We build pick-and-place cells and sell them from a catalogue to small factories that assemble electronics and plastic goods.
We now buy in the robots, and want our own four-axis SCARA robot arm to stand on our pedestals.

1. Volume is 800 a year. Factory cost must stay under €4,500 without the control box.
2. Reach is 600 mm, vertical stroke 300 mm and payload 10 kg. The tool must reach every point between 200 and 600 mm from the shoulder axis, up to 120° to either side of straight ahead.
3. Tool position repeats within ±0.03 mm in plan.
4. With 2 kg in hand, the tool moves at 7 m/s in plan and 1.8 m/s up or down. It turns with 8.83 N m.
5. Two people lift it: 40 kg at most. The base and its sockets fit within 320 x 200 mm. Our guards leave 900 mm above the pedestal.
6. Our pedestal has four M8 holes at 150 x 150 mm, and two 6 mm dowels 110 mm apart, centred on the line of the front pair.
7. Our tools clamp on a 25 mm h7 round with a flat. A hose of up to 15 mm passes up through the middle.
8. Three 6 mm air lines, a 12-core lead and a 15-core lead run from the back of the base to sockets on the arm.
9. Our control box has four servo outputs, 220 V and 1,050 W in all, and one cable to the arm.
10. It runs two shifts in rooms up to 30 °C, protected to IP54.
11. The load must not drop when power fails. A full-speed run into the end of travel may spoil a cheap part, but no drive.
12. We are a milling and turning shop with hand assembly. Tooling money is €60,000.

## Design

**Three motors in one arm**

The two arm joints turn about vertical axes, so their motors fight inertia and not weight. Weight falls on the bearings and on the lift.

Repeatability picks the reducers. ±0.03 mm at 600 mm is 10 seconds of arc. A planetary gearbox with 5 minutes of play would let the tool wander 0.9 mm, so shoulder and elbow get cycloidal reducers, both 41:1. The roll may have a planetary, because its play turns the tool but does not move the shaft sideways.

I put the elbow's motor on the outer arm, over its own axis. In the inner arm it would need a cable run of its own from the base. This way the inner arm has no motor and no cable in it. The outer arm then carries three motors in a row: elbow at 0, roll at 81 mm, lift at 152.5 mm and the tool shaft at 350 mm. That makes the links 250 and 350 mm. Equal links of 300 mm would fold closer, but with the same belts the roll motor would stand 31 mm from the elbow's, and both are 60 mm wide. At 155° of elbow the tool comes in to √(250² + 350² − 2·250·350·cos 25°) = 162 mm, which is close enough.

The shoulder has a 750 W servo: 2.39 x 41 x 0.85 = 83 N m rated and 250 N m at a start, on a reducer rated 167 N m. The stretched arm with 10 kg has about 7 kg m², so it gains some 35 rad/s². The elbow's 400 W servo gives 44 N m. Its driver is held to 100 N m, since the reducer bears 117 N m at a start. Against about 2 kg m² that is 50 rad/s².

The elbow's crossed roller bearing carries 450 N m of tilt. At rest it has 98 N x 0.35 m from the payload, 5 N m from the shaft and about 21 N m from the arm, 60 N m together. The lift's peak of 517 N makes that 202 N m. At the shoulder the same thrust gives 517 x 0.6 = 310 N m, and the arms' weight adds 66 N m. At full plan speed the outer arm, about 15 kg, also pulls outward above the bearings: 15 x 66 m/s² x 0.18 m = 180 N m at the shoulder, and about half of that at the elbow. Spread over two angular contact bearings 40 mm apart, the shoulder's 556 N m is 13.9 kN each, which the supplier must confirm. In the inner arm, two 6 mm walls 64 mm high have a section modulus of 8,200 mm³ even without the roof: 68 MPa, well under the yield of heat-treated A356. The fatigue limit, some 60 MPa for sand castings, is below that, so fatigue must be checked with the roof and the notches counted in.

**One shaft that lifts and turns**

The tool must slide 300 mm and turn. A separate ball screw beside a spline shaft needs a travelling yoke with its own thrust bearing, and a second column in the cover. I use one hollow ball screw spline, 25 mm outside as the tools require, with an 18 mm bore. A screw nut above lifts it and a spline nut below turns it, with both driven pulleys between them.

The lead is 25 mm. The lift's 400 W servo drives through equal 36-tooth pulleys: 1.27 x 2π/0.025 x 0.9 = 287 N, against 112 N for payload and shaft. The roll needs 8.83 N m. A 200 W servo, a 7:1 planetary and a 20:48 belt give 0.64 x 16.8 x 0.925 = 9.9 N m. The belt then pulls 260 N, so it is the high-power grade, good for 535 N. At twice the rated torque it would pull 521 N, too near that limit, so the driver is held to 1.8 times: 469 N.

Turning only the spline nut would also raise or lower the shaft, so the lift motor follows every roll. Holding the load likewise takes two brakes: with only the screw nut held, the shaft could spin down through it. The lift's brake must hold 112 x 0.025/2π = 0.45 N m.

There is no fan, so the motors' heat has to leave through metal. The lift and roll motors stand on bare aluminium plates and hexagon posts, bedded in thermal paste. The plates' slots also tension the belts.

**Thirteen lines past two joints**

The harness is 30 mm thick, and both reducers have an input gear in the middle. Hollow reducers with a 32 mm bore would be larger and dearer and would push the motors off the axis. So the lines rise in a standpipe behind the shoulder, cross in an outside conduit and enter over the elbow. They twist over about 0.95 m, by up to 240° a metre when both joints turn, so the cables are torsion types for 360° a metre. Loops in the base feed them, and brackets there keep any pull off the terminals. The price is a pipe that the folded arm can hit. The controller must keep the arm out of that corner, for instance beyond 70° of shoulder with the elbow at 140° to the same side.

**What 800 a year allows**

Base, inner arm and outer frame are sand cast in A356, with draft and walls of about 6 mm, then milled. Milling the base from solid would start from 21 kg of aluminium. Three casting dies would not fit the tooling money beside the cover's mould. The cover is the one moulding, ABS with a 3 mm wall, because one shot forms the skin together with its bosses and hooks. Most lids and brackets are laser-cut 1.9 mm steel. Pulleys, sleeves and adapters are turned or milled from 6061, which is our own trade. Three of the four motors share one 60 mm flange.

The base's two hatches, the socket panel and the cover seal on foam squeezed by about a third. The shaft passes a wiper and an oiled felt at each end. I leave out bellows, so the shaft lies open to dust.

Shoulder and elbow end on urethane rings over steel bushes. In a crash one soft part gives way: the shoulder's mild steel bush, or an aluminium block at the elbow. The lift's collars meet 3 mm of rubber at the top of the stroke and 10 mm of urethane at the bottom. The roll has no stop, only the controller's limit.

The outer arm is built on the bench. The shaft is run in from below, top end first, because its ball track runs out only at the top. The nut housing, which two pins locate, is screwed down after the shaft has run freely through its stroke. The harness is plugged in at the arm, the cover passed over its free end, and that end led down the standpipe. For service the cover lifts and tips back along the conduit.

**Against the brief**

- Cost and tooling: not costed; quotes must settle both before release. Sand castings, a single mould, shared motor sizes and solid reducers serve them.
- Reach 600 mm and stroke 300 mm: met. Payload 10 kg: met on drive forces, and on elbow tilt within the speed limit given below; the shoulder bearings and the spline nut await their suppliers. The shaft's end travels from 146 mm above the pedestal's top to 154 mm below it, so the pedestal must leave that room.
- Working area: met, from 162 mm. The point at 200 mm and 120° to a side takes 18.5° of shoulder and 146° of elbow, both to that side, which is short of the forbidden corner.
- Repeatability: not shown. A minute of lost motion, usual in a cycloidal reducer, is 0.17 mm at 600 mm, so the supplier must name how closely both reducers return; then it is to be tested.
- Plan speed: met by the drives; the spline nut and the shoulder's bearings are to be confirmed. 437°/s at 600 mm and 650°/s at 350 mm add up to 8.5 m/s, in short moves. The tool then feels 140 m/s²; 2 kg at the end of the lowered shaft tilts the elbow by 120 N m and bends the shaft at the spline nut by about 130 N m, which the nut's supplier must confirm. With 10 kg the elbow would get 600 N m, so heavy loads carried low must go at half speed, and even then 10 kg bends the shaft somewhat more than 2 kg does at full speed.
- Lift speed: missed with a catalogue nut, to be tested with the one I specify. The drive is geared for 2.2 m/s, but even 1.8 m/s turns the screw nut at 4,320 rpm. Catalogue nuts of this size allow 3,500 to 3,900, and the supplier must confirm the 5,300 I specify. If he cannot, the slowest catalogue nut, at 3,500 rpm, gives 1.46 m/s: would you accept that? The compact nut is also one maker's size.
- Roll torque: to be tested. The drive gives 9.9 N m on an assumed efficiency. The hanging weight also turns the shaft through the screw nut, which costs 0.13 N m in one direction with 2 kg in hand and leaves 9.8 N m. Two wipers and two felts rub on the turning shaft as well, and may take 1.0 N m of that before it falls below 8.83 N m. With 10 kg the weight costs 0.45 N m and leaves 9.5 N m. A motor pulley of 22 teeth instead of 20 would turn the tool a tenth faster, but give only 9.0 N m: under 0.1 N m to spare for the seals with 2 kg, and too little with 10 kg.
- Mass: met by my sum by link, about 35 kg against 40 kg. The 32 kg specified looks too low, so the first arm gets weighed.
- Size: met, 286 x 170 mm with the main socket against 320 x 200 mm, and 803 mm high against 900 mm.
- Pedestal holes (150 x 150 mm) and dowels (110 mm apart), 25 mm h7 tool end with flat, 18 mm bore, air lines and leads: met.
- Supply: 220 V and one cable, met. The motors' ratings add up to 1,750 W, so a cycle must average under 1,050 W: to be tested.
- Heat: to be tested. I estimate 80 °C at the lift's motor in a 30 °C room with the arm's three motors at 70% torque; the drivers trip at 85 °C. All three cannot run at full rating for long.
- Two shifts: life is not worked out. Reducers, nuts, belts and twisting cables need it from their makers' ratings and your cycle.
- IP54: to be tested, above all where the shaft's tracks pass the seals; if they leak, it needs bellows.
- Power failure: both brakes close; their hold is to be tested.
- Crash: missed at the lift, and at both arm joints with 10 kg on the lowered shaft. I have only hand sums, about 128 J at the elbow. Its block's 15 kN at 125 mm stop 2 kg m² at 940 rad/s²; 10 kg hung 0.39 m under the spline nut then bend the shaft by 1,300 N m, ten times what 2 kg does at full speed. The shoulder's 22 kN give 900 N m. Both need softer, longer stops, sized for the shaft and then tested. The lift is weak at both ends, and weakest at the top: 11.4 kg at 2.2 m/s bring 28 J to 3 mm of rubber, and the turning nut, pulleys and motor, about 0.0003 kg m² at 553 rad/s, add some 46 J. The bottom gets as much, on urethane made for the 34 J of a falling load. Both ends need thicker bumpers of urethane, sized for all this energy and for the force that the screw nut bears. The supplier must name that force; the bumpers' height and section then have to be worked out from it and tried. The lower collar then sits further down the shaft and leaves less of the round for tools. Its M5 clamp screw alone may slip, so a snap ring in the shaft backs it, as at the upper collar. With no slip the screw nut takes the whole blow, so the thin rubber must not stay.

Some machined edges on the castings and the sleeves are left square, and the fitter must break them.

I have not yet drawn the lift's two thicker bumpers or the arm joints' softer stops into the model below, and I will not release it without them.

design.py (build123d, millimetres) builds the pieces and their assembly, and ends with product, the parts list, where each made piece names the folder of its shop programs. Its other words: bodies: what moves as one, the first standing still; joins: how the copies of a body hold; joints: a tree, each at 0 in the pose drawn; stops: copies that meet at the end of a range; couples: gears, screws, belts and cables; cables: drawn only; order: each copy with the way it comes from, and how far; show: about six seconds of the product at work; stands: false if it is held, hung or bolted down; mounted: what a wall, door or bench holds; in_place: wound, tied or threaded where it sits; carries: the load of its use; yearly: how many are made in a year; spec: the ratings, loads, sizes and flows of such a product; drives: what moves each axis; tools: tool points with their payload; unit: two parts of one bought reducer or screw. Part 1 of 4:

FILE: design.py
"""Four-axis SCARA arm: 600 mm reach, 300 mm stroke, 10 kg. The shoulder stands at x = y = 0 and the arm points to -x."""

import functools
import math
from itertools import accumulate
from types import SimpleNamespace as Sizes

from build123d import *


UP, DOWN = (Align.CENTER, Align.CENTER, Align.MIN), (Align.CENTER, Align.CENTER, Align.MAX)
FLIP = Rot(0, 180, 0)
Z_UP, Z_DOWN, X_FRONT, X_REAR, Y_LEFT, Y_RIGHT = [0, 0, 1], [0, 0, -1], [-1, 0, 0], [1, 0, 0], [0, -1, 0], [0, 1, 0]


def circle_of(pcd, angles):
    return [(pcd / 2 * math.cos(math.radians(a)), pcd / 2 * math.sin(math.radians(a))) for a in angles]


def corners(dx, dy, x=0):
    return [(x + dx, dy), (x - dx, dy), (x - dx, -dy), (x + dx, -dy)]


def pair(x, dy):
    return [(x, dy), (x, -dy)]


def shifted(points, dx):
    return [(x + dx, y) for x, y in points]


def grown(size, by):
    long, wide, corner = size
    return long + 2 * by, wide + 2 * by, corner + by


def centre_distance(belt, pitch, small, large):
    """Of two pulleys, from their teeth and the belt's length."""
    free = belt - (small + large) * pitch / 2
    return round((free + math.sqrt(free ** 2 - 2 * ((large - small) * pitch / math.pi) ** 2)) / 4, 1)


# Axes
REACH, INNER_LINK, STROKE = 600, 250, 300
OUTER_LINK = REACH - INNER_LINK
SHOULDER_RANGE, ELBOW_RANGE, ROLL_RANGE = 135, 155, 360

# Threads, fits and stock
PITCH = {3: 0.5, 4: 0.7, 5: 0.8, 6: 1, 8: 1.25}
CORE = {3: 2.5, 4: 3.3, 5: 4.2, 6: 5, 8: 6.8}
CLEAR = {3: 3.4, 4: 4.5, 5: 5.5, 6: 6.6, 8: 9}
CLINCH = {3: (4.2, 6.3, 1.5), 4: (5.4, 7.9, 2)}  # shank, body, height
KEYS = {12: (4, 1.5, 20), 14: (5, 2, 20), 19: (6, 2.5, 25)}  # DIN 6885 by shaft: width, height over the shaft, length
TAP_DEEP = 11.5  # M4 in the frame and the nut housing
LEAD_IN, FIT, RUN = 0.5, 0.03, 0.06  # chamfer; what comes off a pilot; what comes off a journal
SHEET, PLATE = 1.9, 6.35
GASKET, GASKET_GAP, GASKET_BAND = 2, 1.35, 5  # foam: thick, the gap that it is squeezed to, and the width of its recess
SEAL_OVERSIZE = 0.25  # of a rubber-cased seal in its bore
CORD, CORD_GROOVE, OUTPUT_ORING = 2, (2.7, 1.5), 20  # O-rings: cord, width and depth of a face groove, bore of those on the reducers' outputs
GREASE = Sizes(d=8, pitch=1, core=7, long=8, deep=10, way=4)  # taper plugs DIN 906 M8x1, in each reducer's inlet and outlet
PIN = Sizes(d=4, long=16, deep=10, drill=3.8, slot=4.6)  # locating pins, pressed into reamed holes: two under the nut housing, two for each leg of the bracket; one of each pair enters a slot
DOWEL_SLOT = 6.6  # each reducer's pilot centres the inner arm, so its dowel enters a slot that points at the axis
ZERO_NOTCH = Sizes(size=(16, 6, 2.5), deep=2)  # one on each side of a joint; a 6 mm gauge slides into both at zero
DRAFT = 1
SLOPE = math.tan(math.radians(DRAFT))

# Base
FOOT = Sizes(front=-80, rear=176, half=85, high=12, corner=8, relief=(5, 62, 6))  # relief: deep, half width, high
FOOT_BOLTS = corners(75, 75, 5)  # holes 150 x 150 for M8
FOOT_DOWELS = pair(-70, 55)  # 6 H7
BOLT_RECESS, BOLT_SEAT, DOWEL, DOWEL_DEEP = (20, 10.5), (17, 9), 6, 10  # the cast recess and its spot face: across, height of the floor
DRUM_D, COLLAR_D, COLLAR_Z, BASE_TOP, BOX_HALF, BOX_BLEND = 147, 158, (162, 171), 182, 65, 20
BASE_WALL, BASE_REAR_WALL, BASE_FLOOR, BASE_DECK_Z, BOX_ROOF_Z = 6, 12, 16, 147, 168
BASE_TAP = 7.5  # the plates' M4 holes are blind, so that none leads past a gasket
SHOULDER_SEAT_Z, SHOULDER_WELL_D = 167, 146
FLOOR_HATCH = Sizes(x=52, size=(200, 88, 20), plate=(226, 120, 30), recess=4.5, screws=[*pair(-30, 53.5), *pair(52, 53.5), *pair(134, 53.5)])  # the shoulder motor comes out through it
REAR_HATCH = Sizes(z=95, size=(120, 86, 8), plate=(150, 118, 5), screws=[*pair(-62, 53), *pair(0, 53), *pair(62, 53)])
LID_TOP, LID_ARC, LID_FRONT = BASE_TOP + SHEET, COLLAR_D / 2 + 1, 52
LID_SCREWS = [*pair(168, 50), *pair(77, 35)]
BOTTOM_PLATE_Z = FLOOR_HATCH.recess - SHEET
PIPE = Sizes(x=138, d=38.1, bore=32, top=348, thread=36, pitch=1.5, thread_length=14, root=34, relief=3.15, flange_d=68, flange=3.04, screws=corners(20.5, 20.5))
PIPE_WAY, PIPE_WAY_ROUND, PIPE_TAP, PIPE_ORING = 34, 5, 8.5, (40, 2.5)  # under the standpipe's flange; the lines slide over the way's rounded lower edge
BOARD = Sizes(x=110, size=(68, 72, 3), thick=1.6, holes=corners(30, 32), standoff=8, cell=(0, -15.5), cell_holes=(23.24, 6))  # lies on the bottom plate, its cell toward the rear hatch
BOARD_PLUGS = {"shoulder": (-24, 12), "elbow": (-12, 12), "lift": (0, 12), "roll": (12, 12), "main": (26, 12)}

# Connector plate, seen from behind: down and across from its middle
MAIN_SOCKET = Sizes(at=(7, -20), flange=(93, 43, 5), cutout=(62, 35, 2), screws=corners(41.5, 16), deep=11)  # size 10 B bulkhead housing
POWER_PINS = [(3 + 6.5 * i, 6.5 * j) for i in range(-1, 3) for j in range(-2, 3)]  # 20 x 16 A, for 12 phases and 4 brake cores
SIGNAL_PINS = [(-16 + 3.5 * i, 3.3 * (j - 4 + abs(i) / 2)) for i in (-1, 0, 1) for j in range(9 - abs(i))]  # 25 x 4 A, for 16 encoder cores, their screen and the button's 2
REAR_AIR, REAR_SIGNAL, REAR_DSUB, REAR_EARTH = [(47, 24), (27, 24), (7, 24)], (-19, 24), (-48, 21), (-51, -20)

# Bought drives
SHOULDER_MOTOR = Sizes(size=80, pilot=70, pcd=90, screw=6, shaft=19, out=35, body=85, brake=0)
ELBOW_MOTOR = Sizes(size=60, pilot=50, pcd=70, screw=5, shaft=14, out=30, body=70, brake=0)
LIFT_MOTOR = Sizes(**{**vars(ELBOW_MOTOR), "brake": 28})
ROLL_MOTOR = Sizes(**{**vars(LIFT_MOTOR), "body": 51})
MOTOR_FLANGE, MOTOR_PILOT, ENCODER = 7, 3, 22
# A motor's power socket is oblong and its encoder's is round, so that neither plug enters the other's
POWER_SOCKET, ENCODER_SOCKET, SOCKET_DEEP = (16, 10), 13, 4
POWER_PLUG, ENCODER_PLUG, PLUG_HIGH = (24, 16, 2), (18, 16, 6), 11
MOTOR_SEAT = MOTOR_PILOT + 1
DIAGONALS = range(45, 360, 90)
THREE_GROUPS = [group + k * 30 for group in (0, 120, 240) for k in (-1, 0, 1)]
# Cycloidal reducers, by depth under the output face: the case's nose, its flange and its pilot; their main bearings' bore, outside and width, and the depth of each.
# The shoulder's are two angular contact bearings. The elbow's is one crossed roller bearing (pitch circle 74, C 18 kN, C0 24.3 kN), which bears 450 N m of tilt at half its static rating.
SHOULDER_GEAR = Sizes(output=96, nose=112, flange=145, pilot=118, depths=(10, 35, 48, 65), ring=circle_of(133, [22.5 * k for k in range(16)]), ring_screw=6, ring_deep=14, ring_sunk=5,
                      bolts=circle_of(66, THREE_GROUPS), bolt=8, dowel=circle_of(66, [60])[0], hub=35, way=41, stem=14, seal=(35, 47, 7), ratio=41, bearing=(81, 96, 10), races=(11, 51))
ELBOW_GEAR = Sizes(output=72, nose=90, flange=106, pilot=84, depths=(6, 12, 32, 48), ring=circle_of(98, [22.5 * (k + 0.5) for k in range(16)]), ring_screw=4, ring_deep=11.5, ring_sunk=0,
                   bolts=circle_of(46, THREE_GROUPS), bolt=6, dowel=circle_of(46, [60])[0], hub=28, way=34, stem=12, seal=(28, 40, 7), ratio=41, bearing=(60, 90, 13), races=(15.5,))
PLANETARY = Sizes(d=50, body=45, adapter=30, pilot=35, shaft=12, out=30, screws=circle_of(44, DIAGONALS), hub=28, stem=12, ratio=7)
SHOULDER_OUT_Z = SHOULDER_SEAT_Z + SHOULDER_GEAR.depths[2]
SHOULDER_CASE_Z = SHOULDER_OUT_Z - SHOULDER_GEAR.depths[3]
ADAPTER = 22  # thickness of both motor adapters
# Each adapter's grease outlet: the radius at which it leaves the reducer, that of its plug, and its heading
SHOULDER_ADAPTER = Sizes(d=116, pilot=84, pilot_high=3, oring=89, screws=circle_of(107, range(30, 360, 60)), outlet=(33, 58, 0))
ELBOW_ADAPTER = Sizes(size=(84, 84, 6), pilot=66, pilot_high=5, oring=72, screws=corners(35, 35), deep=10, side_x=14, side_deep=8, pin_x=24, outlet=(27, 42, 180))

# Inner arm: its origin is on the shoulder axis, in its underside
INNER_Z, INNER_HIGH, SHOULDER_R, ELBOW_R = 192, 64, 66, 58.5
RECESS = Sizes(d=120, deep=9.5, rib=3, hub=21, port=12, port_deep=10, plug_deep=24, spot=14, seat=53)
INNER_WALL, INNER_ROOF, INNER_RIB, CASE_POCKET = 6, 7, 6, (116, 14)
ELBOW_POCKET, ELBOW_SEAT_DEEP, ELBOW_PLUG_DEEP = (88, 44), 4, 12
ELBOW_CAP = Sizes(d=108, well=109, recess=4.5, screws=circle_of(98, DIAGONALS), deep=10)
# Hard stops: urethane rings of 90 Shore A on steel bushes, whose spigots stand deep in bored seats of one boss; the screws only keep them in.
# The rings take a slow run-on. A crash at full speed with 10 kg is taken by one soft piece on each axis, which is then replaced.
# The shoulder's stop hangs down beside the base's box and meets its side wall. Its bush, of mild steel, bends from 22 kN and takes 200 J in 7 mm.
# The elbow's two meet a block of soft aluminium, let into the frame's underside. A bush ploughs into it at 15 kN, and takes 128 J in 9 mm.
STOP_X, SHOULDER_STOP_X, STOP_SPOT, STOP_BOSS = -125, -120, (23, 0.5), (40, 64)
ELBOW_STOPS = pair(STOP_X, 17)
ELBOW_STOP = Sizes(d=22, core=13, high=5.5, seat=18, spigot=22, lip=(0, 0), screw=5, deep=14)
SHOULDER_STOP = Sizes(d=36, core=22, high=26, seat=22, spigot=38, lip=(24, 2), screw=8, deep=15.5)
STOP_BLOCK = Sizes(size=(20, 44, 3), thick=12.7, screws=pair(0, 6.5), deep=8.5, frame_x=-123, sunk=8)
# Zero notches, by x in each piece: base and inner arm at the shoulder, inner arm and frame at the elbow
SHOULDER_ZERO, ELBOW_ZERO = (-76, -62), (-INNER_LINK - 57, -57)

# Outer arm: its origin is on the elbow axis, level with the cover's rim
RIM_Z, SHAFT_X = 262, -OUTER_LINK
COVER_TOP, COVER_WALL, NOSE_R, TAIL_R, TAIL_X, BAND = 278, 3, 59.5, 61.5, 11, 19
TURRET_R, TURRET_TOP, TURRET_WALL, TURRET_ROOT = 29.5, 245, 2.5, 148
ROOF = [(-402, 126), (-389, 157), (-369, 182), (-330, 209), (-285, 231), (-240, 247.5), (-190, 259.5), (-143, 267.5), (-85, 275), (-30, COVER_TOP)]
# The cover's flank from nose to tail: x, heading, foot of the sloping band, its step inward, width and height of the shoulder
COVER_ROWS = [
    (SHAFT_X, 180, 98, 11, 5, 14), (SHAFT_X, 165, 98, 11, 6, 17), (SHAFT_X, 150, 98, 11, 9, 24), (SHAFT_X, 135, 98, 11, 12, 31), (SHAFT_X, 120, 98, 11, 14, 33),
    (SHAFT_X, 105, 98, 11, 15, 31), (SHAFT_X, 90, 98, 11, 15, 28), (-335, 90, 98, 10.5, 15, 25), (-310, 90, 99, 9.5, 15, 21), (-275, 90, 104, 8.5, 13, 18),
    (-235, 90, 113, 7.5, 12, 16), (-195, 90, 125, 6, 12, 14), (-155, 90, 139, 5, 11, 12), (-115, 90, 153, 3.5, 11, 11), (-75, 90, 166, 2, 10, 10),
    (-35, 90, 176, 0.5, 9, 9), (-5, 90, 181, 0, 8, 8), *[(TAIL_X, heading, 183, 0, 8, 8) for heading in range(90, -1, -15)]]
NOSE_SCREWS_Z, NOSE_SCREWS_DEEP, ROOF_SCREWS, ROOF_HOLE, ROOF_BOSS, GLAND_HOLE = (12, 57), 14, corners(26, 26), 5, 8, 63.4
PANEL = Sizes(at=(-192.5, 0, 250), tilt=11.5, size=(112, 76, 6), window=(92, 56, 4), rim=3.1, screws=corners(50.5, 32), seat=6.8, boss=7)
PANEL_AIR, PANEL_BUTTON, PANEL_SIGNAL, PANEL_DSUB = [(-29, 19), (-7, 19), (15, 19)], (35, 13), (-21, -10), (23, -14)
PANEL_EARTH = (12, 0)
AIR_THREAD, BUTTON_THREAD, SIGNAL_THREAD, GLAND_THREAD = 12, 16, 22, 50
DSUB_SCREWS, DSUB_CUTOUT, DSUB_SLOT = 33.3, (28.4, 11.4, 2), (36.5, 3.2, 1.5)  # D-sub size A, mounted from the front
GLAND_CUTOUT, STUD = GLAND_THREAD + 0.5, 4
STAND = Sizes(x=-246.5, wide=36, foot=22, flange=17, bend=2, screws=pair(-258, 10), studs=pair(-45.5, 10), pad=(24, 42, 4), deep=10)  # carries the panel
HOOK = Sizes(x=-198, y=52.8, thick=1.8, wide=2.7, lead=1.7, z=(38, 45, 146), draft=0.5, notch=(16, 14, 5), play=0.2)  # a rib inside each flank; z: its tongue, its slot and its top
AIR_TURN = 38  # the inner elbows point this far off the arm's line

FRAME_GAP, FRAME_LAND = 1.2, 14  # between the cover and the frame's outline, which is milled all round: upright so high
TAPE = (4, 5)  # foam tape, thick and wide; the cover squeezes it by a third at its rim and in the turret
RIM_GROOVE = Sizes(deep=1.4, lip=2.4, wide=TAPE[1] + 0.4)  # holds the rim's tape, over a lip
RIM_LEAD, PAD_Z = (2, 4), 8  # the lead-in inside the cover's rim, wide and high, and the foot of its nose pad
GLAND_SEAL = Sizes(size=(80, 74, 8), thick=4, gap=2.7, bore=57)  # a foam pad on the bracket, hugging the gland; the roof comes down on its face
FRAME = Sizes(nose=NOSE_R - COVER_WALL - FRAME_GAP, tail=TAIL_R - COVER_WALL - FRAME_GAP, floor=7, top=44, tower=86, tower_x=(-318, -262),
              tray=(-58, 50.5, 44), nut_seat=26, nut_recess=76, well=ELBOW_GEAR.flange + 1, earth=(55, 0), earth_deep=9, ribs=((STAND.screws[0][0], 6), (STOP_BLOCK.frame_x, 28)), rib_top=22, boss=17)
ELBOW_OUT_Z = INNER_Z + INNER_HIGH - ELBOW_SEAT_DEEP - RIM_Z
ELBOW_SEAT_Z = ELBOW_OUT_Z + ELBOW_GEAR.depths[2]
ELBOW_BORE_Z, CASE_ORING = ELBOW_OUT_Z + ELBOW_GEAR.depths[3] + CORD_GROOVE[1], ELBOW_GEAR.pilot - 2 * CORD
ELBOW_MOTOR_Z = FRAME.top + ADAPTER
BRACKET = Sizes(long=GLAND_SEAL.size[0], top=COVER_TOP - COVER_WALL - GLAND_SEAL.gap, flange=24, bend=2, screws=20)
LEG = Sizes(wide=60, window=(36, 130, 10), window_up=19)

# Ball screw spline, catalogue size 25 with compact nuts. Each nut's pulley holes end in its solid end collar; the ball circuits begin behind that.
SHAFT = Sizes(d=25, bore=18, long=655, z=146, lead=25, groove=(1.9, 1), groove_from=65, turns=24, splines=(125, 305))
TOOL_FLAT = Sizes(deep=1, long=16, z=8)  # for the tool's clamp
NUT = Sizes(body=56, flange=72, spigot=43.5, tail=39, depths=(8, 14, 38), spline=67, screw=55, screws=circle_of(64, range(0, 360, 60)), pulley=circle_of(36, DIAGONALS), pulley_deep=8, collar=11)
SPLINE_NUT_Z, SCREW_NUT_Z = FRAME.nut_seat + NUT.depths[1], 83  # their pulley faces
# The tower is open at the back, for the belts. So two pins locate the screw nut's housing, reamed in one set-up with the spline nut's bore; its pilot only leads it onto them.
HOUSING = Sizes(pilot=91, play=0.3, pilot_high=3, seat=4, flange=107, flange_high=6, flat=52, d=84, room=76, screws=circle_of(99, (90, 150, 210, 270)), pins=circle_of(99, (105, 255)))
BELT_RELIEF = Sizes(x=15, size=(32, 120, 14))  # from x to the rear the pilot is milled away, where the lift's belt passes under it
HOUSING_TOP = SCREW_NUT_Z + NUT.depths[2] + 2
COLLAR = Sizes(d=47, high=12, slit=1.6, screw_x=18, head=9, head_y=5, turns=(205, 290), lower_z=202, holes=circle_of(35, (90, 180, 270)), hole_deep=7)
SNAP = Sizes(wire=2, groove=2.2, root=23, below=3, seat=27.2, seat_deep=3.3, gap=3)  # rings DIN 7993 A25 near the shaft's top and above its tool end, each shut in by its collar's seat
UPPER_COLLAR_Z = SHAFT.z + SHAFT.long - COLLAR.high
BUMPER, WIPER, WIPER_LIP = (42, 34, 3), (SHAFT.d, 33, 5), 2  # the lip stands proud, above the water in the upper bumper
FELT = Sizes(d=WIPER[1] + 1, bore=SHAFT.d - 1, thick=5)  # oiled, behind each wiper. Squeezed by 1 mm between its seat and the shaft, it swells to the bottom of the shaft's tracks
UPPER_BUMPER = Sizes(d=46, bore=34, high=10, drain=(3, 2.5))  # urethane; takes the 34 J of a full load that falls through the stroke
OVERTRAVEL = 2  # between each end of the stroke and its bumper
SLEEVE = Sizes(way=27, flange=74, flange_high=4, pilot_high=1.5, screws=circle_of(64, (30, 150, 270)))
LOWER_SLEEVE = Sizes(d=44, bore=40, neck=0, long=RIM_Z - COLLAR.lower_z - COLLAR.high - OVERTRAVEL - BUMPER[2])
UPPER_SLEEVE = Sizes(d=52.5, bore=48, neck=49.5, long=UPPER_COLLAR_Z - STROKE - OVERTRAVEL - UPPER_BUMPER.high - RIM_Z - HOUSING_TOP)
DRAIN_D = 4
FLOOR_DRAIN = Sizes(at=(-284, 0), long=6)  # a filter plug in the lowest part of the tray, behind the nuts
TURRET_DRAIN = Pos(SHAFT_X, TURRET_R + 1, HOUSING_TOP + UPPER_SLEEVE.long + DRAIN_D / 2 - LEAD_IN) * Rot(-90, 0, 0)  # lets water out of the turret, level with its seal

# HTD 5M belt drives. The roll's belt pulls 260 N at rated torque and 469 N at peak, so it is of the high-power grade, which bears 535 N.
BELT = Sizes(pitch=5, wide=15, back=1.6, pitch_line=0.57, face=17, flange=2, rim=3)
GROOVE = Sizes(deep=2.2, bottom=1.6, tip=0.48, flare=7)  # HTD 5M: depth, radii of the bottom and of the tooth's tip, angle of each flank
LIFT_TEETH, ROLL_TEETH, LIFT_BELT, ROLL_BELT = 36, (20, 48), 575, 710
LIFT_X = SHAFT_X + centre_distance(LIFT_BELT, BELT.pitch, LIFT_TEETH, LIFT_TEETH)
ROLL_X = SHAFT_X + centre_distance(ROLL_BELT, BELT.pitch, *ROLL_TEETH)
LIFT_TEETH_Z, ROLL_TEETH_Z = SCREW_NUT_Z - BELT.face, SPLINE_NUT_Z
PULLEY_BORE, PULLEY_HUB, PULLEY_WEB, SPIGOT_DEEP = 27, 8, 10, 5
# Plates and posts are of bare aluminium, seated with thermal paste, and lead the motors' heat into the frame: the lift's posts 3.7 W/K, the roll's 8 W/K
POST = Sizes(flats=17.462, m=8, stud=12, stud_hole=14, relief=(6.2, 2.65), deep=14, lift=47.5, roll=22, at=corners(21, 42))
MOTOR_PLATE, LIFT_PLATE, MOTOR_SLOT = (66, 104, 6), 7.94, (6, 6.4)  # the slot's travel and width
LIFT_MOTOR_Z, PLANETARY_Z = FRAME.top + POST.lift + LIFT_PLATE, FRAME.top + POST.roll + PLATE
ROLL_MOTOR_Z = PLANETARY_Z + PLANETARY.body + PLANETARY.adapter
END_THREAD, END_DEEP = {12: 4, 14: 5}, 12.5  # DIN 332 centre threads, by shaft
LIFT_SHAFT_END, ROLL_SHAFT_END = round(LIFT_MOTOR_Z - LIFT_MOTOR.out - LIFT_TEETH_Z, 2), round(PLANETARY_Z - PLANETARY.out - ROLL_TEETH_Z, 2)  # above the pulley's lower face

# The conduit, and the lines in it: diameter, distance from its middle and angle
CONDUIT_D, GLAND_INSERT, INSERT_SQUEEZE = 38, 7, 0.4
CORE_RING, OUTER_RING, INSERT_SLIT, LAY = 4.3, 11.5, 0.1, 360
HARNESS = {"signal": (5, CORE_RING, 45), "elbow encoder": (5, CORE_RING, 135), "lift encoder": (5, CORE_RING, 225), "roll encoder": (5, CORE_RING, 315),
           "earth": (3, OUTER_RING, 5), "air 3": (6, OUTER_RING, 40), "air 2": (6, OUTER_RING, 82), "air 1": (6, OUTER_RING, 124), "elbow power": (6.5, OUTER_RING, 167),
           "lift power": (7, OUTER_RING, 213), "roll power": (7, OUTER_RING, 260), "D-sub": (5, OUTER_RING, 302), "button": (3.5, OUTER_RING, 336)}
# In-line couplings part the harness from the sockets at both its ends: wide, thick, long. Each passes the standpipe and the glands
POWER_COUPLING, SIGNAL_COUPLING, BUTTON_COUPLING = (14, 10, 34), (14, 8, 26), (7, 6, 20)
COUPLINGS = {"roll power": POWER_COUPLING, "lift power": POWER_COUPLING, "elbow power": POWER_COUPLING, "D-sub": SIGNAL_COUPLING, "signal": SIGNAL_COUPLING, "button": BUTTON_COUPLING}
# In the base each line hangs in a free loop, which feeds the arch as the joints turn and lets the connector plate come 80 mm off its face.
# Each loop rises at a side wall: x, y, and the heading of its other leg
LOOPS = {"roll power": (70, -49, 10), "lift power": (84, -49, 55), "elbow power": (99, -49, 60), "button": (110, -52, 10), "earth": (124, -54, 90), "D-sub": (84, 49, -25), "signal": (97, 49, -22)}
LOOP_Z, LOOP_BEND = 60, 3.6  # where a loop turns upright again, and its radius in diameters of the line
BOWS = {"elbow": (60, -25, 112), "lift": (60, -18, 112), "roll": (60, -11, 112)}  # each encoder's lead bows forward from its tie, with 38 mm to spare
# Strain relief: in the base each cable is tied to a bracket between its terminal and its loop, so that no terminal is pulled, bent or twisted
TIE = Sizes(wide=3.6, thick=1, lock=(5, 5, 4), slot=(5, 3, 0.5))  # the strap passes a slot on each side of its cable
TIES = {"Power tie": (6.5, 6.5), "Lead tie": (5, 5), "Wire tie": (6.5, 3)}  # what each is drawn tight round: wide and high
TIE_BEND, TIE_BAND = 2, 12  # the brackets' inside radius, and the width of the band whose middle has the slots
REAR_TIES = Sizes(x=-26, first=-8.5, shelf=-41.5, upright=19, high=57, foot=(15, 38), foot_y=6.5, studs=(11, 31))  # from the middle of the connector plate's back; the foot's length and its studs go down
FLOOR_TIES = Sizes(x=72, z=52, wide=34, foot=18, studs=pair(-13, 10))  # on the bottom plate, between the shoulder motor's plugs and the board
ARM_RUN, ARM_COUPLINGS = 39.5, {"D-sub": (-85, -1, 221), "signal": (-112, 1, 195), "button": (-75, 1, 204)}  # the lines' y beside the motors; each coupling's x, side and z

SCREWS = {
    "Shoulder screw": ("ISO4762", 8, 45), "Shoulder ring screw": ("ISO4762", 6, 20), "Shoulder adapter screw": ("ISO4762", 5, 30), "Shoulder motor screw": ("ISO4762", 6, 20),
    "Elbow screw": ("ISO4762", 6, 25), "Elbow ring screw": ("ISO4762", ELBOW_GEAR.ring_screw, 30), "Elbow adapter screw": ("ISO4762", 5, 30), "Motor screw": ("ISO4762", 5, 16),
    "Plate screw": ("ISO4762", 5, 16), "Post screw": ("ISO4762", 5, 20), "Flange screw": ("ISO4762", 4, 16), "Gearbox screw": ("ISO4762", 4, 12),
    "Lift pulley screw": ("ISO4762", 5, 25), "Roll pulley screw": ("ISO4762", 5, 16), "Collar screw": ("ISO4762", 5, 16), "Socket screw": ("ISO4762", 4, 10),
    "Base screw": ("ISO7380", 4, 8), "Lid screw": ("ISO4762", 4, 8), "Pipe screw": ("ISO7380", 4, 12), "Cap screw": ("ISO7380", 4, 10), "Sleeve screw": ("ISO7380", 4, 12),
    "Leg screw": ("ISO7380", 4, 12), "Bracket screw": ("ISO10642", 4, 12), "Earth screw": ("ISO4762", 4, 8), "Cover screw": ("ISO7380", 4, 12), "Panel screw": ("ISO7380", 3, 12), "Board screw": ("ISO7380", 3, 6),
    "Stop screw": ("ISO10642", ELBOW_STOP.screw, 40), "Shoulder stop screw": ("ISO10642", SHOULDER_STOP.screw, 80), "Block screw": ("ISO10642", 5, 20), "Stand screw": ("ISO4762", 4, 10),
    "Lift end screw": ("ISO10642", END_THREAD[LIFT_MOTOR.shaft], 16), "Roll end screw": ("ISO10642", END_THREAD[PLANETARY.shaft], 12), "Set screw": ("ISO4026", 4, 5), "Hub set screw": ("ISO4026", 4, 5)}
CAP_HEADS = {3: (5.5, 2.5), 4: (7, 3), 5: (8.5, 4), 6: (10, 5), 8: (13, 6)}  # head, key
BUTTON_HEADS = {3: (5.7, 1.65, 2), 4: (7.6, 2.2, 2.5)}  # head, height, key
SUNK_HEAD = 2.24


# Features that many pieces share

def on(points, z):
    return [Pos(x, y, z) for x, y in points]


def under(points, z):
    return [Pos(x, y, z) * FLIP for x, y in points]


def sink(d, deep):
    Cylinder(d / 2, deep, align=DOWN, mode=Mode.SUBTRACT)


def seat(d, deep):
    """A bore with its lead-in."""
    sink(d, deep)
    Cone(d / 2, d / 2 + LEAD_IN, LEAD_IN, align=DOWN, mode=Mode.SUBTRACT)


def tapped(m, deep):
    sink(m, deep)
    sink(CORE[m], deep + 2 * PITCH[m])


def pin_hole():
    sink(PIN.d, PIN.deep)
    sink(PIN.drill, PIN.deep + 0.5)


def pin_slot_plan(pins, long=PIN.slot, wide=PIN.d):
    """Round the second pin of a pair, and pointing at the first."""
    (x0, y0), (x1, y1) = pins
    with BuildSketch() as plan:
        with Locations((x1, y1)):
            SlotOverall(long, wide, rotation=math.degrees(math.atan2(y1 - y0, x1 - x0)))
    return plan.sketch


def countersunk(m, deep):
    sink(CLEAR[m], deep)
    Cone(CLEAR[m] / 2, SUNK_HEAD * m / 2, (SUNK_HEAD * m - CLEAR[m]) / 2, align=DOWN, mode=Mode.SUBTRACT)


def disc(d, z0, z1, mode=Mode.ADD):
    with Locations((0, 0, min(z0, z1))):
        Cylinder(d / 2, abs(z1 - z0), align=UP, mode=mode)


def turned(profile):
    """Revolves a closed outline of (diameter, z) about Z."""
    with BuildSketch(Plane.XZ) as section:
        Polygon(*[(d / 2, z) for d, z in profile], align=None)
    revolve(section.sketch, Axis.Z)


def slab(size, z, high, x=0, y=0, mode=Mode.ADD, taper=0):
    """A rounded rectangle (long, wide, corner), from z."""
    with BuildSketch(Plane.XY.offset(z)) as plan:
        with Locations((x, y)):
            RectangleRounded(*size)
    extrude(plan.sketch, high, mode=mode, taper=taper)


def prism(sides, flats, z, high, mode=Mode.ADD, turn=0):
    with BuildSketch(Plane.XY.offset(z)) as plan:
        RegularPolygon(flats / 2, sides, major_radius=False, rotation=180 / sides + turn)
    extrude(plan.sketch, high, mode=mode)


def link_outline(x0, r0, x1, r1):
    """Two circles on the x axis, x0 left of x1, and their common tangents."""
    c = (r0 - r1) / (x1 - x0)
    s = math.sqrt(1 - c * c)
    with BuildSketch() as plan:
        with BuildLine():
            a = ThreePointArc((x0 + r0 * c, r0 * s), (x0 - r0, 0), (x0 + r0 * c, -r0 * s))
            b = ThreePointArc((x1 + r1 * c, -r1 * s), (x1 + r1, 0), (x1 + r1 * c, r1 * s))
            Line(a @ 1, b @ 0)
            Line(b @ 1, a @ 0)
        make_face()
    return plan.sketch


def pocket(plan, z, deep, draft):
    """A cast pocket that narrows downward from its plan, drawn in XY, at height z."""
    for face in plan.faces():
        add(Pos(0, 0, z) * Solid.extrude_taper(face, (0, 0, deep), draft).mirror(Plane.XY), mode=Mode.SUBTRACT)


def key_top(shaft):
    return shaft / 2 + KEYS[shaft][1]


def keyway_top(shaft):
    return key_top(shaft) + 0.3


def keyway(shaft, z0, z1):
    """The slot in a hub, toward +X."""
    with Locations((0, 0, (z0 + z1) / 2)):
        Box(keyway_top(shaft), KEYS[shaft][0], abs(z1 - z0), align=(Align.MIN, Align.CENTER, Align.CENTER), mode=Mode.SUBTRACT)


def key_z(shaft, out):
    return out - 3 - KEYS[shaft][2] / 2


def key_seat(shaft, out):
    with Locations((0, 0, key_z(shaft, out))):
        add(make_key(shaft), mode=Mode.SUBTRACT)


def radial(r, z):
    """A place on the +X side of a hub that looks outward."""
    return Pos(r, 0, z) * Rot(0, 90, 0)


def zero_notch_plan(x):
    return rounded_plan(ZERO_NOTCH.size, x=x)


def zero_notch(x, z, way):
    """In a face at z that looks that way along Z."""
    extrude(Pos(0, 0, z) * zero_notch_plan(x), ZERO_NOTCH.deep, dir=(0, 0, -way), mode=Mode.SUBTRACT)


# Base

def base_outside(stock=0):
    """Foot, drum, collar and box. The mould parts in XZ, so the foot's top falls to both sides."""
    crown = FOOT.high + FOOT.half * SLOPE
    with BuildPart() as body:
        with BuildSketch(Plane.YZ.offset(FOOT.front - 2 * stock)):
            Polygon((-FOOT.half - stock, -stock), (FOOT.half + stock, -stock), (FOOT.half + stock, FOOT.high - stock * SLOPE), (0, crown), (-FOOT.half - stock, FOOT.high - stock * SLOPE), align=None)
        extrude(amount=FOOT.rear - FOOT.front + 3 * stock)
        with BuildSketch():
            Circle(DRUM_D / 2)
            Rectangle(FOOT.rear + stock, 2 * BOX_HALF, align=(Align.MIN, Align.CENTER))
            fillet(vertices().filter_by(lambda v: 0 < v.X < DRUM_D / 2 and abs(v.Y) > 1), BOX_BLEND)
        extrude(amount=BASE_TOP + stock)
        turned([(0, COLLAR_Z[0]), (DRUM_D, COLLAR_Z[0]), (COLLAR_D, COLLAR_Z[1]), (COLLAR_D, BASE_TOP + stock), (0, BASE_TOP + stock)])
        fillet(edges().filter_by(lambda e: FOOT.high < e.center().Z < crown + 0.01 and 1 < abs(e.center().Y) < FOOT.half - 1 and FOOT.front < e.center().X < FOOT.rear - 1), 2)
        for x, y in FOOT_BOLTS:
            side, r = math.copysign(1, y), BOLT_RECESS[0] / 2
            with BuildSketch(Plane(origin=(x, y, BOLT_RECESS[1]), x_dir=(1, 0, 0), z_dir=(0, side * SLOPE, 1))):
                with Locations((0, side * r)):
                    Polygon((-r, -side * (2 * r - 0.5)), (r, -side * (2 * r - 0.5)), (r + 1, side * r), (-r - 1, side * r), align=None)
                fillet(vertices().group_by(Axis.Y)[0 if y > 0 else -1], r - 0.5)
                if x < 0:
                    with Locations((-r, side * r)):
                        Rectangle(2 * r, 4 * r - 1)
            extrude(amount=5, dir=(0, 0, 1), mode=Mode.SUBTRACT)
    return body.part


def base_room(stock=0):
    """The hollow that the core leaves, with its two hatches and the ways for the cables and the shoulder drive."""
    wide, rear = 2 * (BOX_HALF - BASE_WALL), FOOT.rear - BASE_REAR_WALL
    with BuildPart() as room:
        with BuildSketch(Plane.XY.offset(BASE_FLOOR)):
            Circle(DRUM_D / 2 - BASE_WALL)
            Rectangle(rear, wide, align=(Align.MIN, Align.CENTER))
            fillet(vertices().filter_by(lambda v: v.X > 0 and abs(v.Y) > 1), 5)
        extrude(amount=BASE_DECK_Z - BASE_FLOOR)
        fillet(edges().filter_by(Plane.XY), 3)
        with BuildPart():
            with BuildSketch(Plane.XY.offset(BASE_DECK_Z - 10)):
                Rectangle(rear, wide, align=(Align.MIN, Align.CENTER))
                Circle(LID_ARC, mode=Mode.SUBTRACT)
                fillet(vertices(), 5)
            extrude(amount=BOX_ROOF_Z - BASE_DECK_Z + 10)
            fillet(edges().group_by(Axis.Z)[-1], 3)
        slab(FLOOR_HATCH.size, -5, BASE_FLOOR + 10, FLOOR_HATCH.x)
        with Locations((PIPE.x, 0, 0)):
            disc(PIPE_WAY, BOX_ROOF_Z - 5, BASE_TOP + 5)
        fillet(edges().filter_by(GeomType.CIRCLE).filter_by(lambda e: (e.arc_center - Vector(PIPE.x, 0, BOX_ROOF_Z)).length < 0.01), PIPE_WAY_ROUND)
        with BuildSketch(Plane(REAR * Pos(0, 0, -20))):
            RectangleRounded(*REAR_HATCH.size)
        extrude(amount=25)
        disc(SHOULDER_GEAR.pilot - 2 * stock, BASE_DECK_Z - 5, BASE_TOP)
        disc(SHOULDER_WELL_D - 2 * stock, SHOULDER_SEAT_Z + stock, BASE_TOP + 5)
    return room.part


REAR = Pos(FOOT.rear, 0, REAR_HATCH.z) * Rot(0, 90, 0)  # the base's rear face
PIPE_SCREWS = shifted(PIPE.screws, PIPE.x)


def foot_plan():
    with BuildSketch() as plan:
        with Locations((FOOT.front, 0)):
            Rectangle(FOOT.rear - FOOT.front, 2 * FOOT.half, align=(Align.MIN, Align.CENTER))
        fillet(vertices().group_by(Axis.X)[0], FOOT.corner)
    return plan.sketch


def relief_plan():
    """Under the foot's front edge, for a pry bar."""
    deep, half, _ = FOOT.relief
    return rounded_plan((4 * deep, 2 * half, 7), x=FOOT.front - deep)


def floor_recess_plan():
    return rounded_plan(grown(FLOOR_HATCH.plate, 1), x=FLOOR_HATCH.x)


def band_plan(hatch, x=0):
    """A gasket's recess round a hatch, inside the screws: the plate seats on metal."""
    return rounded_plan(grown(hatch.size, GASKET_BAND), x=x)


def make_base():
    with BuildPart() as base:
        add(base_outside())
        extrude(foot_plan(), BASE_TOP, mode=Mode.INTERSECT)
        add(base_room(), mode=Mode.SUBTRACT)
        extrude(relief_plan(), FOOT.relief[2], mode=Mode.SUBTRACT)
        extrude(floor_recess_plan(), FLOOR_HATCH.recess, mode=Mode.SUBTRACT)
        extrude(band_plan(FLOOR_HATCH, FLOOR_HATCH.x), FLOOR_HATCH.recess + GASKET_GAP, mode=Mode.SUBTRACT)
        extrude(REAR * band_plan(REAR_HATCH), -GASKET_GAP, mode=Mode.SUBTRACT)
        with Locations((0, 0, SHOULDER_SEAT_Z)):
            seat(SHOULDER_GEAR.pilot, 1)
        with Locations(on(SHOULDER_GEAR.ring, SHOULDER_SEAT_Z)):
            tapped(SHOULDER_GEAR.ring_screw, SHOULDER_GEAR.ring_deep)
        with Locations(on(FOOT_BOLTS, BASE_FLOOR)):
            sink(BOLT_SEAT[0], BASE_FLOOR - BOLT_SEAT[1])
            sink(CLEAR[8], BASE_FLOOR)
        with Locations(under(FOOT_DOWELS, 0)):
            sink(DOWEL, BASE_FLOOR)
        with Locations(*under(FLOOR_HATCH.screws, FLOOR_HATCH.recess), *on(LID_SCREWS, BASE_TOP), *[REAR * Pos(*p) for p in REAR_HATCH.screws]):
            tapped(4, BASE_TAP)
        with Locations(on(PIPE_SCREWS, BASE_TOP)):
            tapped(4, PIPE_TAP)
        zero_notch(SHOULDER_ZERO[0], BASE_TOP, 1)
    return base.part


def flat(thick, outline, holes):
    """A cut sheet: its outline, less round holes given as (diameter, places)."""
    with BuildPart() as sheet:
        with BuildSketch():
            add(outline)
            for d, places in holes:
                with Locations(places):
                    Circle(d / 2, mode=Mode.SUBTRACT)
        extrude(amount=thick)
    return sheet.part


def rounded_plan(size, windows=(), x=0):
    """A rounded rectangle, less windows given as (size, place, turn)."""
    with BuildSketch() as plan:
        with Locations((x, 0)):
            RectangleRounded(*size)
        for window, place, turn in windows:
            with Locations(place):
                RectangleRounded(*window, rotation=turn, mode=Mode.SUBTRACT)
    return plan.sketch


STANDOFFS = [(BOARD.x - y, x) for x, y in BOARD.holes]
FLOOR_STUDS, REAR_STUDS = shifted(FLOOR_TIES.studs, FLOOR_TIES.x), [(down, REAR_TIES.foot_y) for down in REAR_TIES.studs]


def make_bottom_plate():
    return flat(SHEET, rounded_plan(FLOOR_HATCH.plate, x=FLOOR_HATCH.x), [(CLEAR[4], FLOOR_HATCH.screws), (CLINCH[3][0], STANDOFFS), (STUD, FLOOR_STUDS)])


def gasket(window, inside, outside):
    """A narrow frame, from so far to so far round a window."""
    return flat(GASKET, rounded_plan(grown(window, outside), [(grown(window, inside), (0, 0), 0)]), [])


def make_bottom_gasket():
    return gasket(FLOOR_HATCH.size, 0.5, GASKET_BAND - 0.5)


def make_box_lid():
    """Lies on the casting; its large hole holds the standpipe's O-ring."""
    with BuildSketch() as plan:
        with Locations((LID_FRONT, 0)):
            Rectangle(FOOT.rear - LID_FRONT, 2 * BOX_HALF, align=(Align.MIN, Align.CENTER))
        Circle(LID_ARC, mode=Mode.SUBTRACT)
        fillet(vertices(), 1)
    bore, cord = PIPE_ORING
    return flat(SHEET, plan.sketch, [(CLEAR[4], LID_SCREWS + PIPE_SCREWS), (bore + 2 * cord + 0.4, [(PIPE.x, 0)])])


JACK_SCREWS = circle_of(DSUB_SCREWS, (0, 180))


def dsub_cutout(at, turn):
    return [(DSUB_CUTOUT, at, turn), (DSUB_SLOT, at, turn)]


SOCKET_SCREWS = [(MAIN_SOCKET.at[0] + x, MAIN_SOCKET.at[1] + y) for x, y in MAIN_SOCKET.screws]


def make_connector_plate():
    return flat(SHEET, rounded_plan(REAR_HATCH.plate, [(MAIN_SOCKET.cutout, MAIN_SOCKET.at, 0), *dsub_cutout(REAR_DSUB, 90)]),
                [(CLEAR[4], REAR_HATCH.screws), (CLINCH[4][0], SOCKET_SCREWS), (AIR_THREAD + 0.3, REAR_AIR), (SIGNAL_THREAD + 0.3, [REAR_SIGNAL]), (STUD, [REAR_EARTH, *REAR_STUDS])])


def make_rear_gasket():
    return gasket(REAR_HATCH.size, 0.5, GASKET_BAND - 0.5)


def angle_section(along, up):
    """Of a strip with one bend: its heel at the origin, and its legs along X and Y."""
    with BuildSketch() as section:
        Polygon((0, 0), (along, 0), (along, SHEET), (SHEET, SHEET), (SHEET, up), (0, up), align=None)
        for corner, radius in (((0, 0), TIE_BEND + SHEET), ((SHEET, SHEET), TIE_BEND)):
            fillet(vertices().sort_by_distance(corner)[0], radius)
    return section.sketch


def tie_pitch(tie):
    return TIES[tie][0] + TIE.slot[1]


def tie_slots(ties):
    return [place * Pos(0, side * tie_pitch(tie) / 2) * rounded_plan(TIE.slot).face() for tie, place in ties for side in (-1, 1)]


# Each tie's place is on its bracket's face, with X along the cable. The power lines hang under the shelf, and the button's lead and the earth wire share one tie on top of it.
SHELF_YS = [REAR_TIES.first - k * tie_pitch("Power tie") for k in range(4)]
SHELF_TIES = [*[("Power tie", Pos(REAR_TIES.x, y, 0) * FLIP) for y in SHELF_YS[:3]], ("Wire tie", Pos(REAR_TIES.x, SHELF_YS[3], SHEET) * Rot(0, 0, 180))]
UPRIGHT_TIES = [("Lead tie", Pos(REAR_TIES.x, REAR_TIES.upright, -down) * Rot(-90, 0, 180)) for down, _ in (REAR_SIGNAL, REAR_DSUB)]
WEB_TIES = [("Lead tie", Pos(0, k * tie_pitch("Lead tie"), FLOOR_TIES.z) * Rot(0, 90, 180)) for k in (-1, 0, 1)]


def make_rear_tie_bracket():
    """A foot on the connector plate, a shelf in front of the main socket, and an upright in front of the user's two sockets."""
    wide, long = REAR_TIES.foot
    with BuildPart() as bracket:
        with BuildSketch(Plane((0, REAR_TIES.foot_y, SHEET), x_dir=X_FRONT, z_dir=Y_LEFT)):
            add(angle_section(-REAR_TIES.x, long + SHEET))
        extrude(amount=wide / 2, both=True)
        with BuildSketch(Plane((REAR_TIES.x, REAR_TIES.upright, 0), x_dir=Y_LEFT, z_dir=X_FRONT)):
            add(angle_section(REAR_TIES.upright - REAR_TIES.shelf, REAR_TIES.high))
        extrude(amount=TIE_BAND / 2, both=True)
        extrude(tie_slots(SHELF_TIES + UPRIGHT_TIES), -SHEET, mode=Mode.SUBTRACT)
        with Locations([Pos(0, y, 0) * radial(0, -down) for down, y in REAR_STUDS]):
            sink(CLEAR[4], SHEET)
    return bracket.part


def make_floor_tie_bracket():
    """An angle, whose web holds the three encoder leads that go to the outer arm."""
    with BuildPart() as bracket:
        with BuildSketch(Plane((0, 0, 0), x_dir=X_FRONT, z_dir=Y_RIGHT)):
            add(angle_section(FLOOR_TIES.foot, FLOOR_TIES.z + TIE_BAND / 2))
        extrude(amount=FLOOR_TIES.wide / 2, both=True)
        extrude(tie_slots(WEB_TIES), -SHEET, mode=Mode.SUBTRACT)
        with Locations(on(FLOOR_TIES.studs, SHEET)):
            sink(CLEAR[4], SHEET)
    return bracket.part


def round_plan(d):
    with BuildSketch() as plan:
        Circle(d / 2)
    return plan.sketch


def make_pipe_flange():
    return flat(PIPE.flange, round_plan(PIPE.flange_d), [(PIPE.d + 0.2, [(0, 0)]), (CLEAR[4], PIPE.screws)])


PIPE_LONG = round(PIPE.top - LID_TOP)


def make_standpipe():
    neck, root, mouth = PIPE_LONG - PIPE.thread_length, PIPE.root, PIPE.bore + 2 * LEAD_IN
    with BuildPart() as pipe:
        turned([(PIPE.bore, LEAD_IN), (mouth, 0), (PIPE.d, 0), (PIPE.d, neck), (root, neck), (root, neck + PIPE.relief), (PIPE.thread, neck + PIPE.relief), (PIPE.thread, PIPE_LONG - LEAD_IN),
                (PIPE.thread - 2 * LEAD_IN, PIPE_LONG), (mouth, PIPE_LONG), (PIPE.bore, PIPE_LONG - LEAD_IN)])
    return pipe.part


def make_stop_block():
    with BuildPart() as block:
        slab(STOP_BLOCK.size, 0, STOP_BLOCK.thick)
        with Locations(on(STOP_BLOCK.screws, STOP_BLOCK.thick)):
            countersunk(5, STOP_BLOCK.thick)
    return block.part


def make_encoder_board():
    (x, y), (dx, dy) = BOARD.cell, BOARD.cell_holes  # AA cell holder
    return flat(BOARD.thick, rounded_plan(BOARD.size), [(3.2, BOARD.holes), (2.64, [(x - dx, y + dy), (x + dx, y - dy)])])


def motor_tap(motor):
    return 2.5 * motor.screw


def groove_diameters(bore):
    return bore + CORD - CORD_GROOVE[0], bore + CORD + CORD_GROOVE[0]


def oring_groove(bore, z):
    inner, outer = groove_diameters(bore)
    with BuildSketch(Plane.XY.offset(z)) as groove:
        Circle(outer / 2)
        Circle(inner / 2, mode=Mode.SUBTRACT)
    extrude(groove.sketch, -CORD_GROOVE[1], mode=Mode.SUBTRACT)


def grease_outlet(sizes):
    """Where old grease enters the adapter, the mouth in its rim, and the length of the drilling between them."""
    inner, rim, heading = sizes.outlet
    return circle_of(2 * inner, [heading]), Rot(0, 0, heading) * radial(rim, ADAPTER / 2), rim - inner + GREASE.way / 2


def adapter_bores(motor, gear, sizes):
    """From the motor's face at z = 0: its pilot, the way for the hub, the lip seal's seat, the O-ring's groove and the grease outlet."""
    top = ADAPTER + sizes.pilot_high
    with Locations(FLIP):
        seat(motor.pilot, MOTOR_SEAT)
    disc(gear.way, 0, top, Mode.SUBTRACT)
    with Locations((0, 0, top)):
        seat(*gear.seal[1:])
    oring_groove(sizes.oring, ADAPTER)
    with Locations(under(circle_of(motor.pcd, DIAGONALS), 0)):
        tapped(motor.screw, motor_tap(motor))
    with Locations(on(sizes.screws, ADAPTER)):
        sink(CLEAR[5], ADAPTER)
    entry, mouth, long = grease_outlet(sizes)
    with Locations(on(entry, top)):
        sink(GREASE.way, top - ADAPTER / 2)
    with Locations(mouth):
        sink(GREASE.d, GREASE.deep)
        sink(GREASE.core, long)
        with Locations((0, 0, -long)):
            Cone(0, GREASE.core / 2, 0.3 * GREASE.core, align=DOWN, mode=Mode.SUBTRACT)


def adapter_pilot(sizes):
    d, top = sizes.pilot - FIT, ADAPTER + sizes.pilot_high
    return [(d, ADAPTER), (d, top - LEAD_IN), (d - 2 * LEAD_IN, top)]

def make_shoulder_adapter():
    d = SHOULDER_ADAPTER.d
    with BuildPart() as adapter:
        turned([(0, 0), (d - 2 * LEAD_IN, 0), (d, LEAD_IN), (d, ADAPTER - LEAD_IN), (d - 2 * LEAD_IN, ADAPTER), *adapter_pilot(SHOULDER_ADAPTER), (0, ADAPTER + SHOULDER_ADAPTER.pilot_high)])
        adapter_bores(SHOULDER_MOTOR, SHOULDER_GEAR, SHOULDER_ADAPTER)
    return adapter.part


# Inner arm

def inner_arm_outside(stock=0):
    """With the shoulder's ribbed recess on top; stock is what the underside has to spare."""
    with BuildPart() as arm:
        with BuildSketch(Plane.XY.offset(-stock)):
            add(link_outline(-INNER_LINK, ELBOW_R + stock * SLOPE, 0, SHOULDER_R + stock * SLOPE))
        extrude(amount=INNER_HIGH + stock, taper=DRAFT)
        fillet(edges().group_by(Axis.Z)[-1], 1.5)
        with BuildSketch() as bays:
            Circle(RECESS.d / 2)
            Circle(RECESS.hub / 2, mode=Mode.SUBTRACT)
            with PolarLocations(RECESS.d / 3, 3, 60):
                Rectangle(RECESS.d * 2 / 3, RECESS.rib, mode=Mode.SUBTRACT)
            fillet(vertices(), 1.5)
        pocket(bays.sketch, INNER_HIGH, RECESS.deep, 3)
    return arm.part


def inner_arm_room():
    """Two pockets, open below, with a cross rib between them that swells into the boss of the stops."""
    with BuildPart() as room:
        with BuildSketch() as pockets:
            add(link_outline(-INNER_LINK, ELBOW_R - INNER_WALL, 0, SHOULDER_R - INNER_WALL))
            Circle(SHOULDER_R, mode=Mode.SUBTRACT)
            with Locations((-INNER_LINK, 0)):
                Circle(ELBOW_R - 2, mode=Mode.SUBTRACT)
            with Locations((STOP_X, 0)):
                Rectangle(INNER_RIB, 2 * SHOULDER_R, mode=Mode.SUBTRACT)
            with Locations(((STOP_X + SHOULDER_STOP_X) / 2, 0)):
                Rectangle(*STOP_BOSS, mode=Mode.SUBTRACT)
            fillet(vertices().filter_by(lambda v: abs(v.Y) > 1), 6)
        extrude(Pos(0, 0, -3) * pockets.sketch, INNER_HIGH - INNER_ROOF + 3, taper=1.5)
        fillet(edges().group_by(Axis.Z)[-1], 3)
    return room.part


def elbow_side(points):
    """Places on the elbow's output, which faces down."""
    return [(-INNER_LINK - x, y) for x, y in points]


def dowel_slot_plan(axis, dowel):
    return pin_slot_plan([axis, dowel], DOWEL_SLOT, DOWEL)


SHOULDER_DOWEL, ELBOW_DOWEL = SHOULDER_GEAR.dowel, elbow_side([ELBOW_GEAR.dowel])[0]
ELBOW_STOP_SEATS, SHOULDER_STOP_SEAT = on(ELBOW_STOPS, INNER_HIGH - STOP_SPOT[1]), Pos(SHOULDER_STOP_X, 0, 0) * FLIP


def make_inner_arm():
    with BuildPart() as arm:
        add(inner_arm_outside())
        add(inner_arm_room(), mode=Mode.SUBTRACT)
        with Locations(FLIP):
            sink(*CASE_POCKET)
        with Locations(under([(0, 0)], CASE_POCKET[1])):
            seat(SHOULDER_GEAR.output, SHOULDER_OUT_Z - INNER_Z - CASE_POCKET[1])
        with Locations(on(SHOULDER_GEAR.bolts, INNER_HIGH)):
            sink(RECESS.spot, INNER_HIGH - RECESS.seat)
            sink(CLEAR[8], INNER_HIGH)
        with Locations((0, 0, INNER_HIGH)):
            sink(RECESS.port, RECESS.port_deep)
            sink(GREASE.d, RECESS.plug_deep)
            sink(GREASE.core, INNER_HIGH)
        extrude(Pos(0, 0, SHOULDER_OUT_Z - INNER_Z) * dowel_slot_plan((0, 0), SHOULDER_DOWEL), DOWEL_DEEP, mode=Mode.SUBTRACT)
        with Locations(under([(-INNER_LINK, 0)], 0)):
            sink(*ELBOW_POCKET)
            sink(ELBOW_CAP.well, ELBOW_CAP.recess)
            sink(GREASE.d, ELBOW_POCKET[1] + ELBOW_PLUG_DEEP)
            sink(GREASE.core, INNER_HIGH)
        with Locations((-INNER_LINK, 0, INNER_HIGH)):
            seat(ELBOW_GEAR.output, ELBOW_SEAT_DEEP)
        with Locations(on(elbow_side(ELBOW_GEAR.bolts), INNER_HIGH)):
            sink(CLEAR[6], INNER_HIGH)
        extrude(Pos(0, 0, INNER_HIGH - ELBOW_SEAT_DEEP) * dowel_slot_plan((-INNER_LINK, 0), ELBOW_DOWEL), -DOWEL_DEEP, mode=Mode.SUBTRACT)
        with Locations(under(shifted(ELBOW_CAP.screws, -INNER_LINK), ELBOW_CAP.recess)):
            tapped(4, ELBOW_CAP.deep)
        with Locations(on(ELBOW_STOPS, INNER_HIGH)):
            sink(*STOP_SPOT)
        for stop, places in ((ELBOW_STOP, ELBOW_STOP_SEATS), (SHOULDER_STOP, [SHOULDER_STOP_SEAT])):
            with Locations(places):
                seat(stop.seat, stop.spigot)
                tapped(stop.screw, stop.spigot + stop.deep)
        zero_notch(SHOULDER_ZERO[1], 0, -1)
        zero_notch(ELBOW_ZERO[0], INNER_HIGH, 1)
    return arm.part


def make_elbow_cap():
    return flat(SHEET, round_plan(ELBOW_CAP.d), [(CLEAR[4], ELBOW_CAP.screws)])


def stop_top(stop):
    return stop.high + stop.lip[1]


def stop_bush(stop):
    """Its spigot lies under z = 0. One that hangs has a lip, far behind its ring's face."""
    d, core, lip, top = stop.seat - FIT, stop.core - FIT, stop.lip[0], stop_top(stop)
    head = [(d, stop.high), (lip, stop.high), (lip, top)] if lip else [(d, 0), (core, 0), (core, top)]
    with BuildPart() as bush:
        turned([(0, -stop.spigot), (d - 2 * LEAD_IN, -stop.spigot), (d, LEAD_IN - stop.spigot), *head, (0, top)])
        with Locations((0, 0, top)):
            countersunk(stop.screw, top + stop.spigot)
    return bush.part


def make_stop_bush():
    return stop_bush(ELBOW_STOP)


def make_shoulder_stop_bush():
    return stop_bush(SHOULDER_STOP)


def make_stop_ring():
    return make_ring(ELBOW_STOP.d, ELBOW_STOP.core, ELBOW_STOP.high)


def make_shoulder_stop_ring():
    return make_ring(SHOULDER_STOP.d, SHOULDER_STOP.core, SHOULDER_STOP.high)


# Outer arm

POSTS = [*shifted(POST.at, LIFT_X), *shifted(POST.at, ROLL_X)]


def frame_plan(z, grow=0, end=TAIL_X):
    """The frame's outline at a height, from its nose to a round end."""
    nose = FRAME.nose - z * SLOPE + grow
    return link_outline(SHAFT_X, nose, end, nose + (FRAME.tail - FRAME.nose) * (end - SHAFT_X) / (TAIL_X - SHAFT_X))


def frame_casting(stock=0):
    """A tray with a pad over the elbow's reducer and a tower round the nuts; stock is what its machined faces have to spare."""
    rear, half, nose = FRAME.tray
    high, low = FRAME.tower_x
    with BuildPart() as frame:
        with BuildSketch(Plane.XY.offset(-stock)):
            add(frame_plan(-stock, stock))
        extrude(amount=FRAME.tower + 2 * stock, taper=DRAFT)
        with BuildSketch(Plane.XZ):
            ramp = (FRAME.tower - FRAME.top - 2) / (low - high)
            step = [(low, FRAME.top + 2)] if stock else [(low, FRAME.top + 2), (low, FRAME.top)]
            Polygon((high - 10, FRAME.tower + 10 * ramp), *step, (100, FRAME.top + stock), (100, FRAME.tower + 10 * ramp), align=None)
        extrude(amount=TAIL_R, both=True, mode=Mode.SUBTRACT)
        with BuildSketch() as tray:
            with BuildLine():
                RadiusArc((SHAFT_X, nose), (SHAFT_X, -nose), -nose)
                Polyline((SHAFT_X, -nose), (high - 10, -nose), (high + 20, -half), (rear, -half), (rear, half), (high + 20, half), (high - 10, nose), (SHAFT_X, nose))
            make_face()
            xs = sorted({x for x, _ in POSTS})
            for first, last in ((xs[0], xs[0]), (xs[1], xs[2]), (xs[3], xs[3] + FRAME.boss)):
                with Locations(pair((first + last) / 2, POST.at[0][1] + FRAME.boss / 2)):
                    Rectangle(last - first + FRAME.boss, 2 * FRAME.boss - 2, mode=Mode.SUBTRACT)
            fillet(vertices().filter_by(lambda v: v.X > high - 11), 2.8)
        pocket(tray.sketch, FRAME.tower + 2, FRAME.tower + 2 - FRAME.floor, 1.5)
        with Locations((SHAFT_X, 0, FRAME.floor)):
            Cone(nose + 4, nose + 3, FRAME.nut_seat + 2 - FRAME.floor, align=UP)
        slab((68, 2 * half + 2, 3), FRAME.floor, FRAME.nut_seat + 2 - FRAME.floor, SHAFT_X + 16, taper=2)
        for x, thick in FRAME.ribs:
            slab((thick + 1, 2 * half + 2, 1), FRAME.floor, FRAME.rib_top - FRAME.floor, x, taper=2)
        slab(STAND.pad, FRAME.floor, FRAME.rib_top + stock - FRAME.floor, STAND.screws[0][0], taper=2)
    return frame.part


NOSE_SCREWS = [Pos(SHAFT_X - NOSE_R + z * SLOPE, 0, z) * Rot(0, DRAFT - 90, 0) for z in NOSE_SCREWS_Z]  # on the cover's outside, square to it


def groove_plan(grow=0):
    return frame_plan(FRAME_LAND, grow - RIM_GROOVE.deep)


def block_pocket_plan():
    return rounded_plan(grown(STOP_BLOCK.size, 0.3), x=STOP_BLOCK.frame_x)


def hook_notch_plans():
    """Inside each rail: the face behind which the cover's tongue hooks."""
    return [Pos(0, side * (HOOK.y + HOOK.play - HOOK.notch[1] / 2)) * rounded_plan(HOOK.notch, x=HOOK.x) for side in (1, -1)]


HOOK_FLOOR = HOOK.z[0] - 2


def make_frame():
    with BuildPart() as frame:
        add(frame_casting())
        extrude(frame_plan(0, FRAME_GAP) - frame_plan(FRAME_LAND), FRAME_LAND, mode=Mode.SUBTRACT)
        extrude(Pos(0, 0, RIM_GROOVE.lip) * (groove_plan(TAPE[0]) - groove_plan()), RIM_GROOVE.wide, mode=Mode.SUBTRACT)
        with Locations(under([FLOOR_DRAIN.at], 0)):
            sink(GREASE.d, FRAME.floor)
        extrude(block_pocket_plan(), STOP_BLOCK.sunk, mode=Mode.SUBTRACT)
        with Locations(FLIP):
            sink(FRAME.well, ELBOW_SEAT_Z)
        with Locations(under([(0, 0)], ELBOW_SEAT_Z)):
            seat(ELBOW_GEAR.pilot, ELBOW_BORE_Z - ELBOW_SEAT_Z)
        with Locations(under(ELBOW_GEAR.ring, ELBOW_SEAT_Z)):
            tapped(ELBOW_GEAR.ring_screw, ELBOW_GEAR.ring_deep)
        with Locations((0, 0, FRAME.top)):
            seat(ELBOW_ADAPTER.pilot, FRAME.top)
        with Locations(on(ELBOW_ADAPTER.screws, FRAME.top)):
            tapped(5, ELBOW_ADAPTER.deep)
        with Locations(on(POSTS, FRAME.top)):
            tapped(POST.m, POST.stud_hole)
        with Locations(on([FRAME.earth], FRAME.top)):
            tapped(4, FRAME.earth_deep)
        with Locations(under(shifted(STOP_BLOCK.screws, STOP_BLOCK.frame_x), STOP_BLOCK.sunk)):
            tapped(5, STOP_BLOCK.deep)
        with Locations((SHAFT_X, 0, 0)):
            disc(FRAME.nut_recess, FRAME.nut_seat, FRAME.nut_seat + 3, Mode.SUBTRACT)
            with Locations((0, 0, FRAME.nut_seat)):
                seat(NUT.body, FRAME.nut_seat)
            with Locations(FLIP):
                seat(NUT.body, 1)
            with Locations((0, 0, FRAME.tower)):
                seat(HOUSING.pilot, HOUSING.seat)
            with Locations(*on(NUT.screws, FRAME.nut_seat), *under(SLEEVE.screws, 0), *on(HOUSING.screws, FRAME.tower)):
                tapped(4, TAP_DEEP)
            with Locations(on(HOUSING.pins, FRAME.tower)):
                pin_hole()
        with Locations(NOSE_SCREWS):
            tapped(4, NOSE_SCREWS_DEEP)
        with Locations(on(STAND.screws, FRAME.rib_top)):
            tapped(4, STAND.deep)
        for plan in hook_notch_plans():
            extrude(Pos(0, 0, HOOK_FLOOR) * plan, FRAME.top - HOOK_FLOOR, mode=Mode.SUBTRACT)
        zero_notch(ELBOW_ZERO[1], 0, -1)
    return frame.part
